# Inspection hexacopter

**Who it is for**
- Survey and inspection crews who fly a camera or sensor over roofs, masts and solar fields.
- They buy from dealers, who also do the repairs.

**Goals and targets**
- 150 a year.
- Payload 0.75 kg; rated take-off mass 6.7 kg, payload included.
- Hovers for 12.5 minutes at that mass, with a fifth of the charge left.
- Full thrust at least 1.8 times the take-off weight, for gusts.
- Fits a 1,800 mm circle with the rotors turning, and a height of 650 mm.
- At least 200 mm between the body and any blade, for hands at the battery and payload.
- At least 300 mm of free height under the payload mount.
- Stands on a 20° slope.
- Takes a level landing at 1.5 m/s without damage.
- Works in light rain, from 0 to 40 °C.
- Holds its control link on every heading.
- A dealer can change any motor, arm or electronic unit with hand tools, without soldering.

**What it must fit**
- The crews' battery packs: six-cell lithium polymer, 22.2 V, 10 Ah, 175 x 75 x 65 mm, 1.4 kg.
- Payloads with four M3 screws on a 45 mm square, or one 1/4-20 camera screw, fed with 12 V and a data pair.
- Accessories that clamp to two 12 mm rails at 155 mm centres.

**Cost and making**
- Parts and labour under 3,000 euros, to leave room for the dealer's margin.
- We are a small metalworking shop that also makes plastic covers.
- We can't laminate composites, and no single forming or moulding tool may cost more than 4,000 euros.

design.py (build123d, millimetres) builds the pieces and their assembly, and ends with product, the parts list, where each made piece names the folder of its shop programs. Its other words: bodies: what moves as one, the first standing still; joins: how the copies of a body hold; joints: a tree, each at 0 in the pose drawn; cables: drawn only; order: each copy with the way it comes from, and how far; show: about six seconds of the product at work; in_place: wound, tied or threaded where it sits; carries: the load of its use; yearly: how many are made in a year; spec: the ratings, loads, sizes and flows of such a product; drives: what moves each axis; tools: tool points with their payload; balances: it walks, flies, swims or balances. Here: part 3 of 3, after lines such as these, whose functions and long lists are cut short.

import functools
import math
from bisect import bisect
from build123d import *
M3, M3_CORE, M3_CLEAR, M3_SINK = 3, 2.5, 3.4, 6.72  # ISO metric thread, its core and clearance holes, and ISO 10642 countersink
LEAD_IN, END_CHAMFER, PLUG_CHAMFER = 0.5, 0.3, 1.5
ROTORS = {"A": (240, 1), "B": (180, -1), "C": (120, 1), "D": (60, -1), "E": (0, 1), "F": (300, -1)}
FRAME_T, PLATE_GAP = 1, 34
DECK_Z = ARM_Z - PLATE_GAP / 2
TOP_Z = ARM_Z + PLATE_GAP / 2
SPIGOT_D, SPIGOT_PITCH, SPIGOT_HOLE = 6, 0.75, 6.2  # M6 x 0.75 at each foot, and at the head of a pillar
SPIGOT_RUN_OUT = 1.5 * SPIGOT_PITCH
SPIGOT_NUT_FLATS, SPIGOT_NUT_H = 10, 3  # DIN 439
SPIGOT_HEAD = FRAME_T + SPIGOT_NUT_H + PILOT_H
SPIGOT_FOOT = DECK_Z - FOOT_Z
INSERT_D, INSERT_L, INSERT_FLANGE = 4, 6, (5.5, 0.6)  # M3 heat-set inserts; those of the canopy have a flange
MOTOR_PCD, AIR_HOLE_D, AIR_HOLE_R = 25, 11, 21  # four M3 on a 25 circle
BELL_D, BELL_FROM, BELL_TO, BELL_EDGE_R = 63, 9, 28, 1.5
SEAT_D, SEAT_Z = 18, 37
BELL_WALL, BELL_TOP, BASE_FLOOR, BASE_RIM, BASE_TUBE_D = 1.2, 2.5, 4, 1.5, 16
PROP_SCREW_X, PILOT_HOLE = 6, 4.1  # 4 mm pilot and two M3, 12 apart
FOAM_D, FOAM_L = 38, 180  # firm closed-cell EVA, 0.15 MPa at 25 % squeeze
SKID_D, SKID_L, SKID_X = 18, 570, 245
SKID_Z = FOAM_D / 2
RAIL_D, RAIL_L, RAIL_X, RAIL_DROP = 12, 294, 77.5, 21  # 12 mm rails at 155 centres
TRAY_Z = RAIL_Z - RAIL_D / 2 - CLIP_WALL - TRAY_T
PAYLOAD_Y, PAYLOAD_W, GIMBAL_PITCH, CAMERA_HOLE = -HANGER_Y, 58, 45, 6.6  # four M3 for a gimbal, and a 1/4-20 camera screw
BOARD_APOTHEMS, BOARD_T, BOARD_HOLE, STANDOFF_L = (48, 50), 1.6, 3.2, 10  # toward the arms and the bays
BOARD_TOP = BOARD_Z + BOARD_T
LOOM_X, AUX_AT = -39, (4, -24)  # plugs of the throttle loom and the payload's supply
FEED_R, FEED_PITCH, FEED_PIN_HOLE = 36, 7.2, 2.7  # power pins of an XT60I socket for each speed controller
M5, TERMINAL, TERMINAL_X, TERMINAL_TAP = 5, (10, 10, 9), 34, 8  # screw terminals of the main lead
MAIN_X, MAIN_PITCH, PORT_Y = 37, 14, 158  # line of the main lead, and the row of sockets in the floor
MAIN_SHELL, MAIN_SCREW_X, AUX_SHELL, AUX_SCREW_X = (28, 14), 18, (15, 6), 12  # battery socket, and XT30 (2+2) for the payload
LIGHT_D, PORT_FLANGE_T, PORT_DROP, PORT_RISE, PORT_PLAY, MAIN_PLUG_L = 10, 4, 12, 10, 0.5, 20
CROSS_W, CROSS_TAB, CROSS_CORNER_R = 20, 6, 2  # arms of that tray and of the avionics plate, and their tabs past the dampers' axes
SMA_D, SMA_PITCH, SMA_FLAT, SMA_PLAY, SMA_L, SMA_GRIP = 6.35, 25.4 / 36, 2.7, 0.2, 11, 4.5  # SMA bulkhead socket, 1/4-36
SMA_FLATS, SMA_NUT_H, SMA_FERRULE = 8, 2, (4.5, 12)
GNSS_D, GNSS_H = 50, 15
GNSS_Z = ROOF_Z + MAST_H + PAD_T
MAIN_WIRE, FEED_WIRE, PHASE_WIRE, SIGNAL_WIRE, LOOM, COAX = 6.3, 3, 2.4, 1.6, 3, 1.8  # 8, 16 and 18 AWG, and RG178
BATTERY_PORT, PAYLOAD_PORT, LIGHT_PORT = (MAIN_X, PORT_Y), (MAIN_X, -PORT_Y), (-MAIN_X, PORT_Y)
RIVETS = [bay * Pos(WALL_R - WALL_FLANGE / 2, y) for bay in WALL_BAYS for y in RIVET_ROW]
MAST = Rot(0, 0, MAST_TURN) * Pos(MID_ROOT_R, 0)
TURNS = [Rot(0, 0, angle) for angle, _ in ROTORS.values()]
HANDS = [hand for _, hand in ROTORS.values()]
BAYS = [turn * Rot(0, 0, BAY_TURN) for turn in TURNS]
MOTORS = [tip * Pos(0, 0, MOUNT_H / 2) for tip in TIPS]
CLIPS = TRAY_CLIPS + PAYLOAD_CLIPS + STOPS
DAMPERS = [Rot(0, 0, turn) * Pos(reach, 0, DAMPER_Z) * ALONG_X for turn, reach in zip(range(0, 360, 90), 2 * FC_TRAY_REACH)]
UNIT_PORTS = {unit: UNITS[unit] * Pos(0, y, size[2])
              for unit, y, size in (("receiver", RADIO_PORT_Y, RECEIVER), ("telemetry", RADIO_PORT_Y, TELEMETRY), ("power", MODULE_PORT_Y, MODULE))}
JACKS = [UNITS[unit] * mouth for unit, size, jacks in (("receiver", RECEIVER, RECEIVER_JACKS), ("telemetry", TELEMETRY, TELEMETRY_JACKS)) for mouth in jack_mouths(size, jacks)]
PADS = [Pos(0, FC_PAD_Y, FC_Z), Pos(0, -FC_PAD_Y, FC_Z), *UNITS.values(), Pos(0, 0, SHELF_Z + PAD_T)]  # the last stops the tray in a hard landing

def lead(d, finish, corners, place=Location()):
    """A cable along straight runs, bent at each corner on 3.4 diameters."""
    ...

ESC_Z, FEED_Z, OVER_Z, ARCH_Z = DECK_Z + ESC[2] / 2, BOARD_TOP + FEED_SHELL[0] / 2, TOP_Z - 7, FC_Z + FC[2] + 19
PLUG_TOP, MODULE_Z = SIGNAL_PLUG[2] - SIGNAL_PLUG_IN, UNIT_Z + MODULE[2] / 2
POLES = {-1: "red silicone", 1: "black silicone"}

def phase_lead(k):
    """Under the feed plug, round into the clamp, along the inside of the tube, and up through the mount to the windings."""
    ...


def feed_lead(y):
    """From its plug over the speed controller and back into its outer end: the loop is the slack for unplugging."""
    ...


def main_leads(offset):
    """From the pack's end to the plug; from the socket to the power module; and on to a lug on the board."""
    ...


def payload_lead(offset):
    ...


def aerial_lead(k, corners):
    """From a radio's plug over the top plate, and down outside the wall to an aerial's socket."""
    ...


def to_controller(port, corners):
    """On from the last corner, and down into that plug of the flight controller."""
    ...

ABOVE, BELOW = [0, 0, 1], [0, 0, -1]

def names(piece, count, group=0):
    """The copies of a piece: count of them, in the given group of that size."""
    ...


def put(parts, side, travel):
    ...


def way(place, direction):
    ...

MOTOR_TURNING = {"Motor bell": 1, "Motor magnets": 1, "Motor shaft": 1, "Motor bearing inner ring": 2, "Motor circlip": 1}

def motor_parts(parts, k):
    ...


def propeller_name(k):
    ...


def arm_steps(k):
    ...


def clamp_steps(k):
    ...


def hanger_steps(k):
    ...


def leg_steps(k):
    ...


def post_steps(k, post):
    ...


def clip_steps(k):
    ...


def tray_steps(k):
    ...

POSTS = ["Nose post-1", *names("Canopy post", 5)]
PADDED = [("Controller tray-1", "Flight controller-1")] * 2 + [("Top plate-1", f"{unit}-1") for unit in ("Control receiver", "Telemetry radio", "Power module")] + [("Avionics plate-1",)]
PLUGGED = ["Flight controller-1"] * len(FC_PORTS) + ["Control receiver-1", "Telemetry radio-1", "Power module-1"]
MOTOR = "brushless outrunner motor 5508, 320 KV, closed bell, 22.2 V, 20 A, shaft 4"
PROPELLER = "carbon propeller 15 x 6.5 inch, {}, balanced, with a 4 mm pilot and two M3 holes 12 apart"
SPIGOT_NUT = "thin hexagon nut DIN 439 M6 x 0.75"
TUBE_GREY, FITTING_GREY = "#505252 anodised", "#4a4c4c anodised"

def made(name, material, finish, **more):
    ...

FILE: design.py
def bought(name, what, material, finish, grams, **more):
    return {name: {"bought": what, "material": material, "finish": finish, "grams": grams, **more}}


def tapped(*holes, d=M3, pitch=0.5):
    return [{"male": False, "d": d, "pitch": pitch, "from": [x, y, z0], "to": [x, y, z1]} for x, y, z0, z1 in holes]


def flange_nuts(screw_x):
    return tapped(*[(side * screw_x, 0, 0, PORT_FLANGE_T) for side in (1, -1)])


def standard(size, *pieces):
    # Every machine screw has a thread-locking patch, which its standard name doesn't say
    return {piece: {"bought": size, "finish": "black zinc steel"} for piece in pieces}


FOOT_HOLES = [(sx * MOTOR_PCD / 8 ** 0.5, sy * MOTOR_PCD / 8 ** 0.5, 0, BASE_FLOOR) for sx in (1, -1) for sy in (1, -1)]
FOOT_THREAD = {"male": True, "d": SPIGOT_D, "pitch": SPIGOT_PITCH, "from": [0, 0, -SPIGOT_FOOT], "to": [0, 0, -SPIGOT_RUN_OUT]}
HEAD_THREAD = {**FOOT_THREAD, "from": [0, 0, PLATE_GAP + SPIGOT_HEAD], "to": [0, 0, PLATE_GAP + SPIGOT_RUN_OUT]}
NUT_THREAD = tapped((0, 0, END_CHAMFER, SPIGOT_NUT_H - END_CHAMFER), d=SPIGOT_D, pitch=SPIGOT_PITCH)
AERIAL_THREAD = tapped((0, 0, 0, -SMA_GRIP), d=SMA_D, pitch=SMA_PITCH)

product = {
    "name": "Industrial hexacopter",
    "yearly": 150,
    "pieces": {
        **made("Canopy", "PC-ABS", "#c4c4c4 paint"),
        **made("Lower cover", "ABS", "#303030 paint"),
        **made("Top plate", "aluminium 7075-T6", "black anodised"),
        **made("Bottom plate", "aluminium 7075-T6", "black anodised"),
        **made("Payload plate", "aluminium 7075-T6", "black anodised"),
        **made("Side wall", "aluminium 5052-H32", "black anodised"),
        **made("Avionics plate", "aluminium 5052-H32", "black anodised"),
        **made("Battery tray", "aluminium 5052-H32", "black anodised"),
        **made("Controller tray", "aluminium 5052-H32", "black anodised"),
        **made("Gasket", "foam", "#262626 foam"),
        **made("Grip pad", "foam", "#262626 foam"),
        **made("Stop pad", "foam", "#262626 foam"),
        **made("Mounting pad", "foam", "#262626 foam"),
        **made("Mast pad", "foam", "#262626 foam"),
        **made("Canopy post", "PA12", "black plastic"),
        **made("Nose post", "PA12", "black plastic"),
        **made("Satellite mast", "PA12", "black plastic"),
        **made("Tray clip", "PA12", "black plastic"),
        **made("Skid tee", "aluminium 6061-T6", FITTING_GREY),
        **made("Pillar", "aluminium 6061-T6", FITTING_GREY, threads=[FOOT_THREAD, HEAD_THREAD]),
        **made("Plate spacer", "aluminium 6061-T6", FITTING_GREY, threads=[FOOT_THREAD]),
        **made("Arm socket", "aluminium 6061-T6", FITTING_GREY),
        **made("Arm clamp", "aluminium 6061-T6", FITTING_GREY),
        **made("Motor mount", "aluminium 6061-T6", FITTING_GREY),
        **made("Leg bracket", "aluminium 6061-T6", FITTING_GREY),
        **made("Arm tube", "aluminium 6061-T6", TUBE_GREY),
        **made("Leg tube", "aluminium 7075-T6", TUBE_GREY),
        **made("Skid tube", "aluminium 7075-T6", TUBE_GREY),
        **made("Payload rail", "aluminium 6061-T6", TUBE_GREY),
        **made("Skid sleeve", "foam", "#505252 foam"),
        **made("Rail hanger", "aluminium 5052-H32", FITTING_GREY),
        **made("Propeller washer", "aluminium 5052-H32", "black anodised"),
        **made("Power board", "FR4", "green"),
        **bought("Motor base", MOTOR, "aluminium 7075", FITTING_GREY, 22, threads=tapped(*FOOT_HOLES)),
        **bought("Motor stator", MOTOR, "silicon steel", "steel", 44),
        **bought("Motor windings", MOTOR, "copper", "copper", 28),
        **bought("Motor bell", MOTOR, "aluminium and steel", TUBE_GREY, 36, threads=tapped(*[(side * PROP_SCREW_X, 0, SEAT_Z, BELL_TO + 1) for side in (1, -1)])),
        **bought("Motor magnets", MOTOR, "neodymium", "nickel", 17),
        **bought("Motor shaft", MOTOR, "steel", "steel", 4),
        **bought("Motor circlip", MOTOR, "spring steel", "blackened steel", 0.1),
        **bought("Motor bearing outer ring", MOTOR, "steel", "steel", 1.3),
        **bought("Motor bearing inner ring", MOTOR, "steel", "steel", 0.4),
        **bought("Propeller CCW", PROPELLER.format("anticlockwise"), "carbon fibre", "#0a0a0a plastic", 26),
        **bought("Propeller CW", PROPELLER.format("clockwise"), "carbon fibre", "#0a0a0a plastic", 26),
        **bought("Speed controller", "brushless speed controller 40 A, 6S, sensorless, with active braking and a current limit set to 20 A", "aluminium", "black anodised", 26),
        **bought("Phase plug", "bullet plug 3.5 mm, gold-plated, 40 A, in a shrink sleeve of its lead's colour", "brass", "black plastic", 0.7),
        **bought("Feed plug", "XT60I plug with signal pin, 30 A, 60 A peak", "PA6", "yellow plastic", 4),
        **bought("Feed socket", "XT60IPW board socket with signal pin, 30 A, 60 A peak", "PA6 and brass", "yellow plastic", 4),
        **bought("Board terminal", "board screw terminal M5, 16 pins, 160 A", "brass", "tin", 6, threads=tapped((0, 0, TERMINAL[2], TERMINAL[2] - TERMINAL_TAP), d=M5, pitch=0.8)),
        **bought("Ring lug", "crimp lug 10 mm2, M5, angled 45 degrees, with insulating sleeve", "copper", "tin", 3),
        **bought("Battery", "lithium polymer battery pack 6S, 22.2 V, 10 Ah, 25 C, with 150 A fuse, protection board and thermistor", "lithium polymer", "#1c2470 plastic", 1400),
        **bought("Battery strap", "hook-and-loop strap 20 x 400", "fabric", "black fabric", 6),
        **bought("Battery plug", "two-pole anti-spark plug for 8 AWG, 150 A", "PA6", "yellow plastic", 18),
        **bought("Battery socket", "two-pole panel socket for 8 AWG, 150 A, with two brass nuts", "PA6", "yellow plastic", 18, threads=flange_nuts(MAIN_SCREW_X)),

        **bought("Payload socket", "XT30 (2+2) panel socket, 15 A, with two signal pins and two brass nuts", "PA6", "yellow plastic", 3, threads=flange_nuts(AUX_SCREW_X)),
        **bought("Status light", "RGB LED status light 5 V 0.5 W, with two brass nuts", "PC", "white plastic", 4, threads=flange_nuts(AUX_SCREW_X)),
        **bought("Flight controller", "flight controller 5 V 2.5 W, with gyroscopes, accelerometers and barometer", "PC", "#d8d8d8 plastic", 35),
        **bought("Power module", "power module 6S 200 A, with current sensor and 5 V 3 A regulator", "aluminium", "#8890a0 anodised", 34),
        **bought("Control receiver", "radio control receiver 2.4 GHz with two aerial inputs, 5 V 0.5 W", "ABS", "#202838 plastic", 12),
        **bought("Telemetry radio", "telemetry radio 920 MHz, 5 V 0.5 W", "ABS", "#202838 plastic", 22),
        **bought("Control aerial", "sleeve dipole aerial 2.4 GHz, 2 dBi, SMA plug, with a detented knee", "TPE", "black plastic", 7, threads=AERIAL_THREAD),
        **bought("Telemetry aerial", "sleeve dipole aerial 920 MHz, 2 dBi, SMA plug, with a detented knee", "TPE", "black plastic", 13, threads=AERIAL_THREAD),
        **bought("Aerial socket", "SMA bulkhead socket for RG178, 50 ohm", "brass", "gold", 2.6, threads=[{"male": True, "d": SMA_D, "pitch": SMA_PITCH, "from": [0, 0, -SMA_L], "to": [0, 0, 0]}]),
        **bought("Aerial nut", "SMA panel nut 1/4-36", "brass", "gold", 0.4, threads=tapped((0, 0, 0, SMA_NUT_H), d=SMA_D, pitch=SMA_PITCH)),
        **bought("Aerial plug", "MMCX snap-on plug for RG178, 50 ohm", "brass", "gold", 0.5),
        **bought("Satellite receiver", "GNSS receiver with compass, 5 V 0.8 W", "ABS", "black plastic", 32),
        **bought("Signal plug", "JST-GH latching plug", "PA6", "white plastic", 0.2),
        # Four carry 56 g, with all six modes from 10 to 18 Hz: under the arms' 26 to 35 Hz. They are drawn without their 2 mm of sag
        **bought("Damper", "hollow silicone damping ball 18 x 12, 25 Shore A, for 5 mm holes in 1.5 mm plates, 0.22 N/mm along and 0.06 across", "silicone", "black rubber", 0.8),
        **bought("Post nut", SPIGOT_NUT, "steel", "black zinc steel", 1.35, threads=NUT_THREAD),
        **bought("Pillar nut", SPIGOT_NUT, "steel", "black zinc steel", 1.35, threads=NUT_THREAD),
        **bought("Post insert", "flanged heat-set insert M3 x 6, flange 5.5", "brass", "brass", 0.35, threads=tapped((0, 0, 0, INSERT_L))),
        **bought("Wall rivet", "pop rivet ISO 15977 3.2 x 6, aluminium with steel mandrel, 500 N in shear", "aluminium AlMg3.5", "aluminium", 0.34, set=True),
        # These washers are captive on their screws
        **bought("Cover washer", "large or penny washer ISO7093 M3, 9 x 0.8, zinc steel", "mild steel", "black zinc steel", 0.35),
        **bought("Cover grommet", "rubber grommet for an 8 mm hole, 8 x 6, 1 mm panel", "rubber", "black rubber", 0.4),
        **bought("Tee pin", "slotted spring pin ISO 8752 3 x 24, heavy duty, 6.32 kN", "spring steel", "blackened steel", 0.8, flexible=True),
        **bought("Board standoff", "hexagon standoff M3 x 10, female-female, 5.5 across flats, brass", "brass", "brass", 1.76, threads=tapped((0, 0, 0, STANDOFF_L / 2), (0, 0, STANDOFF_L, STANDOFF_L / 2))),
        **bought("Cable tie", "cable tie 3.6 x 140, nylon, 180 N", "pa66", "black plastic", 0.7, flexible=True),
        **bought("Rail grommet", "rubber grommet for a 16 mm hole, 16 x 12, 2 mm panel", "rubber", "black rubber", 1.44),
        **bought("Lead grommet", "lipped rubber cable bush for a 10 mm hole, bore 8, wall 3", "rubber EPDM", "black rubber", 0.3),
        **bought("Skid plug", "ribbed end plug for tube 18 x 0.6", "TPE", "#505252 rubber", 1.2),
        **bought("Rail plug", "ribbed end plug for tube 12 x 0.6", "TPE", "black rubber", 0.6),
        **standard("ISO7380 M3x6", "Motor screw", "Hanger screw", "Standoff screw", "Board screw", "Port screw", "Locating screw", "Mast screw"),
        **standard("ISO7380 M3x8", "Root screw", "Socket screw", "Spacer screw", "Cover screw", "Avionics screw"),
        **standard("ISO7380 M3x10", "Pinch screw"),
        **standard("ISO7380 M3x12", "Propeller screw"),
        **standard("ISO7380 M3x20", "Tray screw", "Stop screw"),
        **standard("ISO7380 M3x25", "Clamp screw", "Lug screw"),
        **standard("ISO7380 M3x32", "Leg bolt"),
        **standard("ISO4762 M3x55", "Canopy screw"),
        **standard("ISO10642 M3x12", "Bracket screw"),
        **standard("ISO7380 M5x8", "Terminal screw"),
        "Arm dowel": {"bought": "ISO2338 3x6"},
        "Leg nut": {"bought": "ISO10511 M3"},
        "Hanger nut": {"bought": "CLINCH M3"},
        **{piece: {"bought": "INSERT M3x6"} for piece in ("Clip insert", "Mast insert")},
    },
    "bodies": {
        "frame": ["Bottom plate-1"],
        **{f"rotor {letter}": [*motor_parts(MOTOR_TURNING, k), propeller_name(k), *names("Propeller washer", 1, k), *names("Propeller screw", 2, k)] for k, letter in enumerate(ROTORS)},
    },
    "joins": [
        # Screws across a slit or a gap, tightened to 0.3 N m; the leg brackets' lug screws to 0.8 N m.
        *[[f"{piece}-{k}", f"Arm tube-{k}", "clamp"] for k in range(1, 7) for piece in ("Motor mount", "Arm clamp")],
        *[[f"Leg bracket-{k}", f"Leg tube-{k}", "clamp"] for k in (1, 2)],
        *[[clip, f"Payload rail-{rail}", "clamp"] for clip, rail in zip(names("Tray clip", len(CLIPS)), (1, 1, 2, 2, 1, 1, 2, 2, 1, 1))],
        # Toughened epoxy in sockets and tees, gap-filling adhesive on the posts, contact cement in the sleeves.
        *[[f"Arm socket-{k}", f"Arm tube-{k}", "glue"] for k in range(1, 7)],
        *[[post, "Canopy-1", "glue"] for post in POSTS],
        *[[f"Skid tee-{k}", f"{piece}-{k}", "glue"] for k in (1, 2) for piece in ("Leg tube", "Skid tube")],
        *[[sleeve, f"Skid tube-{k + 1}", "glue"] for k in (0, 1) for sleeve in names("Skid sleeve", 2, k)],
        # Self-adhesive backs and double-sided tape, which peel off for a change
        ["Gasket-1", "Top plate-1", "glue"],
        *[[f"{piece}-{k}", f"Battery tray-{k}", "glue"] for k in (1, 2) for piece in ("Grip pad", "Stop pad")],
        *[["Mast pad-1", piece, "glue"] for piece in ("Satellite mast-1", "Satellite receiver-1")],
        *[[pad_name, piece, "glue"] for pad_name, pair in zip(names("Mounting pad", len(PADS)), PADDED) for piece in pair],
        # Heat-conducting tape: each controller's 4 W go into the bottom plate, which the air from the floor's slots passes on its way to the arm gates.
        *[[f"Speed controller-{k}", "Bottom plate-1", "glue"] for k in range(1, 7)],
        # Soldered with the board's other parts, on the bench.
        *[[part, "Power board-1", "solder"] for part in names("Feed socket", 6) + names("Board terminal", 2)],
        # Dowels and spring pins.
        *[[f"Arm dowel-{k}", f"Arm clamp-{k}", "press"] for k in range(1, 7)],
        *[[pin, f"Skid tee-{k + 1}", "press"] for k in (0, 1) for pin in names("Tee pin", 2, k)],
        # Soft ribs in the tubes.
        *[[plug, f"Skid tube-{k + 1}", "press"] for k in (0, 1) for plug in names("Skid plug", 2, k)],
        *[[f"Rail plug-{k + 1}", f"Payload rail-{k % 2 + 1}", "press"] for k in range(4)],
        # The knurled inserts are melted in, and the nuts clinched
        *[[a, b, "press"] for a, b in zip(names("Post insert", 6) + names("Clip insert", len(CLIPS)) + names("Mast insert", 4), POSTS + names("Tray clip", len(CLIPS)) + ["Satellite mast-1"] * 4)],
        *[[nut, f"Rail hanger-{k + 1}", "press"] for k in range(4) for nut in names("Hanger nut", 2, k)],
        # Power plugs hold by their sprung contacts and signal plugs by their latches, and all come out by hand
        ["Battery plug-1", "Battery socket-1", "press"],
        *[[plug, f"Speed controller-{k + 1}", "press"] for k in range(6) for plug in names("Phase plug", 3, k)],
        *[[plug, unit, "press"] for plug, unit in zip(names("Aerial plug", 3), ("Control receiver-1", "Control receiver-1", "Telemetry radio-1"))],
        *[[f"Feed plug-{k}", f"Feed socket-{k}", "press"] for k in range(1, 7)],
        *[[plug, unit, "press"] for plug, unit in zip(names("Signal plug", len(PLUGGED)), PLUGGED)],
        # The ties lock by their ratchets, and the straps close by hook and loop
        *[[f"Cable tie-{k}", f"Speed controller-{k}", "tie"] for k in range(1, 7)],
        *[[f"Battery strap-{k}", held, "tie"] for k in (1, 2) for held in ("Battery-1", f"Battery tray-{k}")],
    ],
    "joints": [{"name": f"rotor {letter}", "type": "hinge", "on": "frame", "moves": f"rotor {letter}", "at": list(MOTORS[k].position), "axis": [0, 0, HANDS[k]]}
               for k, letter in enumerate(ROTORS)],
    # Direct drive, 0.030 N m per ampere. A propeller takes 0.26 N m in hover at 4200 rpm, and 0.55 N m and 19 A at full throttle,
    # where it lifts 23 N: 2.1 times the weight with payload. Its controller holds the motor to 20 A, on a full pack and while it speeds up.
    "drives": [{"joint": f"rotor {letter}", "by": [f"Motor stator-{k + 1}", f"Motor magnets-{k + 1}"], "rated": 0.55, "peak": 0.58, "speed": 6100 * 6, "brake": False}
               for k, letter in enumerate(ROTORS)],
    "tools": [{"on": "Payload plate-1", "at": [0, PAYLOAD_Y, TRAY_Z], "payload_kg": 0.75}],
    "balances": True,
    # Rails
    #   22.2 V, 25.2 V when full; 38 A in hover, and 122 A at most with all six controllers at their limit:
    #     battery with its 150 A fuse, 8 AWG, 150 A plug, 200 A power module, ring lugs on the power board's screw terminals.
    #   12 V, 2 A: fused converter on the power board, 20 AWG pair to the payload socket.
    #   5 V, 3 A: regulator in the power module, by its loom to the flight controller, which feeds both radios, satellite receiver and light.
    # Motors: each has a speed controller in the bay beside its arm, fed by a 30 A fuse on the board, an XT60I plug and a 16 AWG pair, so that a
    #   failed one drops out alone; three 18 AWG phase leads run from their bullets through the tube, crossed for a clockwise rotor.
    #   There is no encoder and no brake: the controller reads the back voltage, and brakes through the windings.
    # Throttles: flight controller, eight-way loom, power board, the signal pin of each XT60I, speed controller.
    # Payload: a CAN pair from the flight controller to the socket's signal pins aims, fires and tags a camera.
    # Sensors: gyroscopes, accelerometers and barometer in the flight controller; position and heading by the satellite receiver's loom; current and voltage by the power module's.
    # Aerials: a coaxial lead to each, under the frame. The control receiver takes the better of two, at opposite corners and square to each other.
    # Stop: the transmitter's kill switch reaches the flight controller by the control receiver's loom and cuts all six throttles; the battery plug isolates all.
    # Plugs and lugs go on their leads at the bench, and nothing is soldered in the frame. The two JST plugs on the power board aren't drawn
    "cables": [
        *[lead(MAIN_WIRE, finish, run) for pole, finish in POLES.items() for run in main_leads(pole * MAIN_PITCH / 2)],
        *[lead(FEED_WIRE, finish, feed_lead(pole * FEED_PITCH / 2), turn) for turn in TURNS for pole, finish in POLES.items()],
        *[lead(SIGNAL_WIRE, "white pvc", feed_lead(0), turn) for turn in TURNS],
        *[lead(PHASE_WIRE, finish, phase_lead(k), turn) for turn in TURNS for k, finish in ((-1, "red silicone"), (0, "yellow silicone"), (1, "black silicone"))],
        *[lead(SIGNAL_WIRE, finish, payload_lead(pole * 1.25)) for pole, finish in POLES.items()],
        *[to_controller(unit, [(x, y, z + PLUG_TOP), (x, y, ARCH_Z)]) for unit, port in UNIT_PORTS.items() for x, y, z in [port.position]],
        to_controller("throttles", [(LOOM_X, 0, BOARD_TOP), (LOOM_X, 0, BOARD_TOP + 8), (LOOM_X, -CROSS_W, TOP_Z), (LOOM_X, -CROSS_W, ARCH_Z)]),
        to_controller("satellite", [tuple((MAST * Pos(-GNSS_D / 2, 0, GNSS_Z + GNSS_H / 3)).position)]),
        to_controller("light", [(*LIGHT_PORT, DECK_Z + PORT_RISE), (*LIGHT_PORT, MODULE_Z), (-MAIN_X, 100, MODULE_Z), (-MAIN_X, 60, ARCH_Z)]),
        to_controller("payload", [(MAIN_X + 3, -PORT_Y, DECK_Z + PORT_RISE), (MAIN_X + 3, -PORT_Y, MODULE_Z), (MAIN_X, -100, MODULE_Z), (MAIN_X, -60, ARCH_Z)]),
        *[aerial_lead(k, corners) for k, corners in enumerate(([(105, -42)], [(-100, -66)], [(-100, 60)]))],
    ],
    "order": [
        {"put": ["Bottom plate-1"]},
        put(names("Side wall", 4), ABOVE, 40),
        put(names("Wall rivet", len(RIVETS)), BELOW, 15),
        *[step for k in range(4) for step in hanger_steps(k)],
        put(names("Hanger screw", 8), ABOVE, 15),
        put(names("Plate spacer", 6) + names("Pillar", 6) + names("Board standoff", 4) + names("Aerial socket", 3), ABOVE, 50),
        put(names("Post nut", 12) + names("Standoff screw", 4) + names("Aerial nut", 3), BELOW, 15),
        put(names("Speed controller", 6), ABOVE, 40),
        {"put": names("Cable tie", 6), "in_place": "tied"},
        {"group": "board", "steps": [{"put": ["Power board-1"]}, put(names("Feed socket", 6) + names("Board terminal", 2), ABOVE, 10)]},
        put(["@board"], ABOVE, 40),
        put(names("Board screw", 4), ABOVE, 15),
        *[put(names("Feed plug", 1, k), way(BAYS[k], (1, 0, 0)), 10) for k in range(6)],
        *[step for k in range(6) for step in clamp_steps(k)],
        put(names("Arm socket", 6), ABOVE, 40),
        {"group": "mast", "steps": [{"put": ["Satellite mast-1"]}, put(names("Mast insert", 4), BELOW, 10)]},
        {"group": "top plate", "steps": [{"put": ["Top plate-1"]}, put(["@mast"], ABOVE, 20), put(names("Mast screw", 4), BELOW, 15)]},
        put(["@top plate"], ABOVE, 30),
        put(names("Wall rivet", len(RIVETS), 1), ABOVE, 15),
        put(names("Socket screw", 18) + names("Spacer screw", 2) + names("Pillar nut", 6), ABOVE, 15),
        put(names("Root screw", 16), BELOW, 15),
        put(names("Leg bracket", 2), BELOW, 30),
        put(names("Bracket screw", 8), BELOW, 20),
        *[step for k in range(6) for step in arm_steps(k)],
        put(names("Clamp screw", 6), ABOVE, 30),
        *[{"put": names("Phase plug", 3, k), "path": [way(BAYS[k], move) for move in ((-8, 0, 0), (0, 0, 12), (15, 0, 0), (0, 0, 40))]} for k in range(6)],
        put(["Battery socket-1", "Payload socket-1", "Status light-1"], ABOVE, 60),
        put(names("Port screw", 6), BELOW, 15),
        put(names("Ring lug", 2), ABOVE, 30),
        put(names("Terminal screw", 2), ABOVE, 15),
        {"group": "avionics", "steps": [
            {"put": ["Avionics plate-1"]},
            put([f"Mounting pad-{len(PADS)}"], ABOVE, 30),
            *[put(names("Damper", 1, k), way(damper, (0, 0, -1)), 20) for k, damper in enumerate(DAMPERS)],
            put(["Controller tray-1"], ABOVE, 30)]},
        put(["@avionics"], ABOVE, 30),
        put(names("Avionics screw", 4), ABOVE, 15),
        put(names("Mounting pad", len(PADS) - 1) + ["Mast pad-1", "Gasket-1"], ABOVE, 100),
        put(["Flight controller-1", "Control receiver-1", "Telemetry radio-1", "Power module-1", "Satellite receiver-1"], ABOVE, 100),
        put(names("Signal plug", len(PLUGGED)), ABOVE, 15),
        *[put(names("Aerial plug", 1, k), way(jack, ABOVE), 10) for k, jack in enumerate(JACKS)],
        {"group": "cover", "steps": [{"put": ["Lower cover-1"]}, put(names("Cover grommet", 12), ABOVE, 10)]},
        put(["@cover"], BELOW, 90),
        put(names("Cover washer", 6), BELOW, 15),
        put(names("Cover screw", 6), BELOW, 15),
        *[step for k in range(len(CLIPS)) for step in clip_steps(k)],
        # The clips' screws are left slack until the rails are in
        *[step for k in range(2) for step in tray_steps(k)],
        {"group": "payload plate", "steps": [
            {"put": ["Payload plate-1"]},
            *[put([f"@clip {k}"], ABOVE, 20) for k in (5, 6, 7, 8)],
            put(names("Tray screw", 4, 1), BELOW, 25)]},
        *[put([group], BELOW, 40) for group in ("@battery tray 1", "@battery tray 2", "@payload plate", "@clip 9", "@clip 10")],
        put(names("Payload rail", 2), [0, -1, 0], RAIL_L),
        put(names("Stop screw", 2), BELOW, 25),
        put(names("Rail plug", 2), [0, 1, 0], 15),
        put(names("Rail plug", 2, 1), [0, -1, 0], 15),
        *[step for k in range(2) for step in leg_steps(k)],
        *[step for k, post in enumerate(POSTS) for step in post_steps(k, post)],
        put(names("Cover washer", 6, 1), BELOW, 15),
        put(names("Canopy screw", 6), BELOW, 60),
        put(["Canopy-1"], ABOVE, 120),  # bonded to its posts while the frame holds them; from then on they lift off with it
        put(names("Control aerial", 2) + ["Telemetry aerial-1"], BELOW, 15),
        put([propeller_name(k) for k in range(6)], ABOVE, 20),
        put(names("Propeller washer", 6), ABOVE, 15),
        put(names("Propeller screw", 12), ABOVE, 20),
        put(["Battery-1"], BELOW, 80),
        {"put": names("Battery strap", 2), "in_place": "threaded"},
        put(["Battery plug-1"], BELOW, 20),  # last, so that no propeller is fitted to a live motor
    ],
    "show": [
        {"move": {f"rotor {letter}": 360 for letter in ROTORS}, "seconds": 1.5},
        {"move": {f"rotor {letter}": 1800 for letter in ROTORS}, "seconds": 2, "steady": True, "light": True},
        {"move": {f"rotor {letter}": 2880 + 180 * hand for letter, (_, hand) in ROTORS.items()}, "seconds": 1.5, "steady": True},
        {"move": {f"rotor {letter}": 3240 for letter in ROTORS}, "seconds": 1.5},
    ],
    "carries": [{"on": ["Payload plate-1"], "newtons": 7.5}],
    "spec": {
        "grams": 5250,  # an estimate, with carbon plates and tubes; in aluminium it is 5.9 kg with its leads, and is rated for 6.7 kg at take-off
        "volts": 22.2,
        "watts": 850,  # in hover at that take-off mass
        "run_hours": 0.26,  # until the pack is flat; 12.5 minutes with a fifth in reserve
        "loads": [
            {"on": "Motor base-5", "newtons": 23, "way": ABOVE},  # full thrust
            {"on": "Battery-1", "newtons": 350, "way": BELOW},  # the pack in a level landing at 1.5 m/s, 25 g
            {"on": "Skid tube-1", "newtons": 100, "way": ABOVE, "at": [SKID_X, SKID_L / 2 - 15, SKID_Z]},  # a 3 g landing on the skids' ends
            {"on": "Skid tube-2", "newtons": 250, "way": ABOVE, "at": [-SKID_X, SKID_L / 2 - FOAM_L, SKID_Z]},  # the level landing, at one sleeve
        ],
    },
}
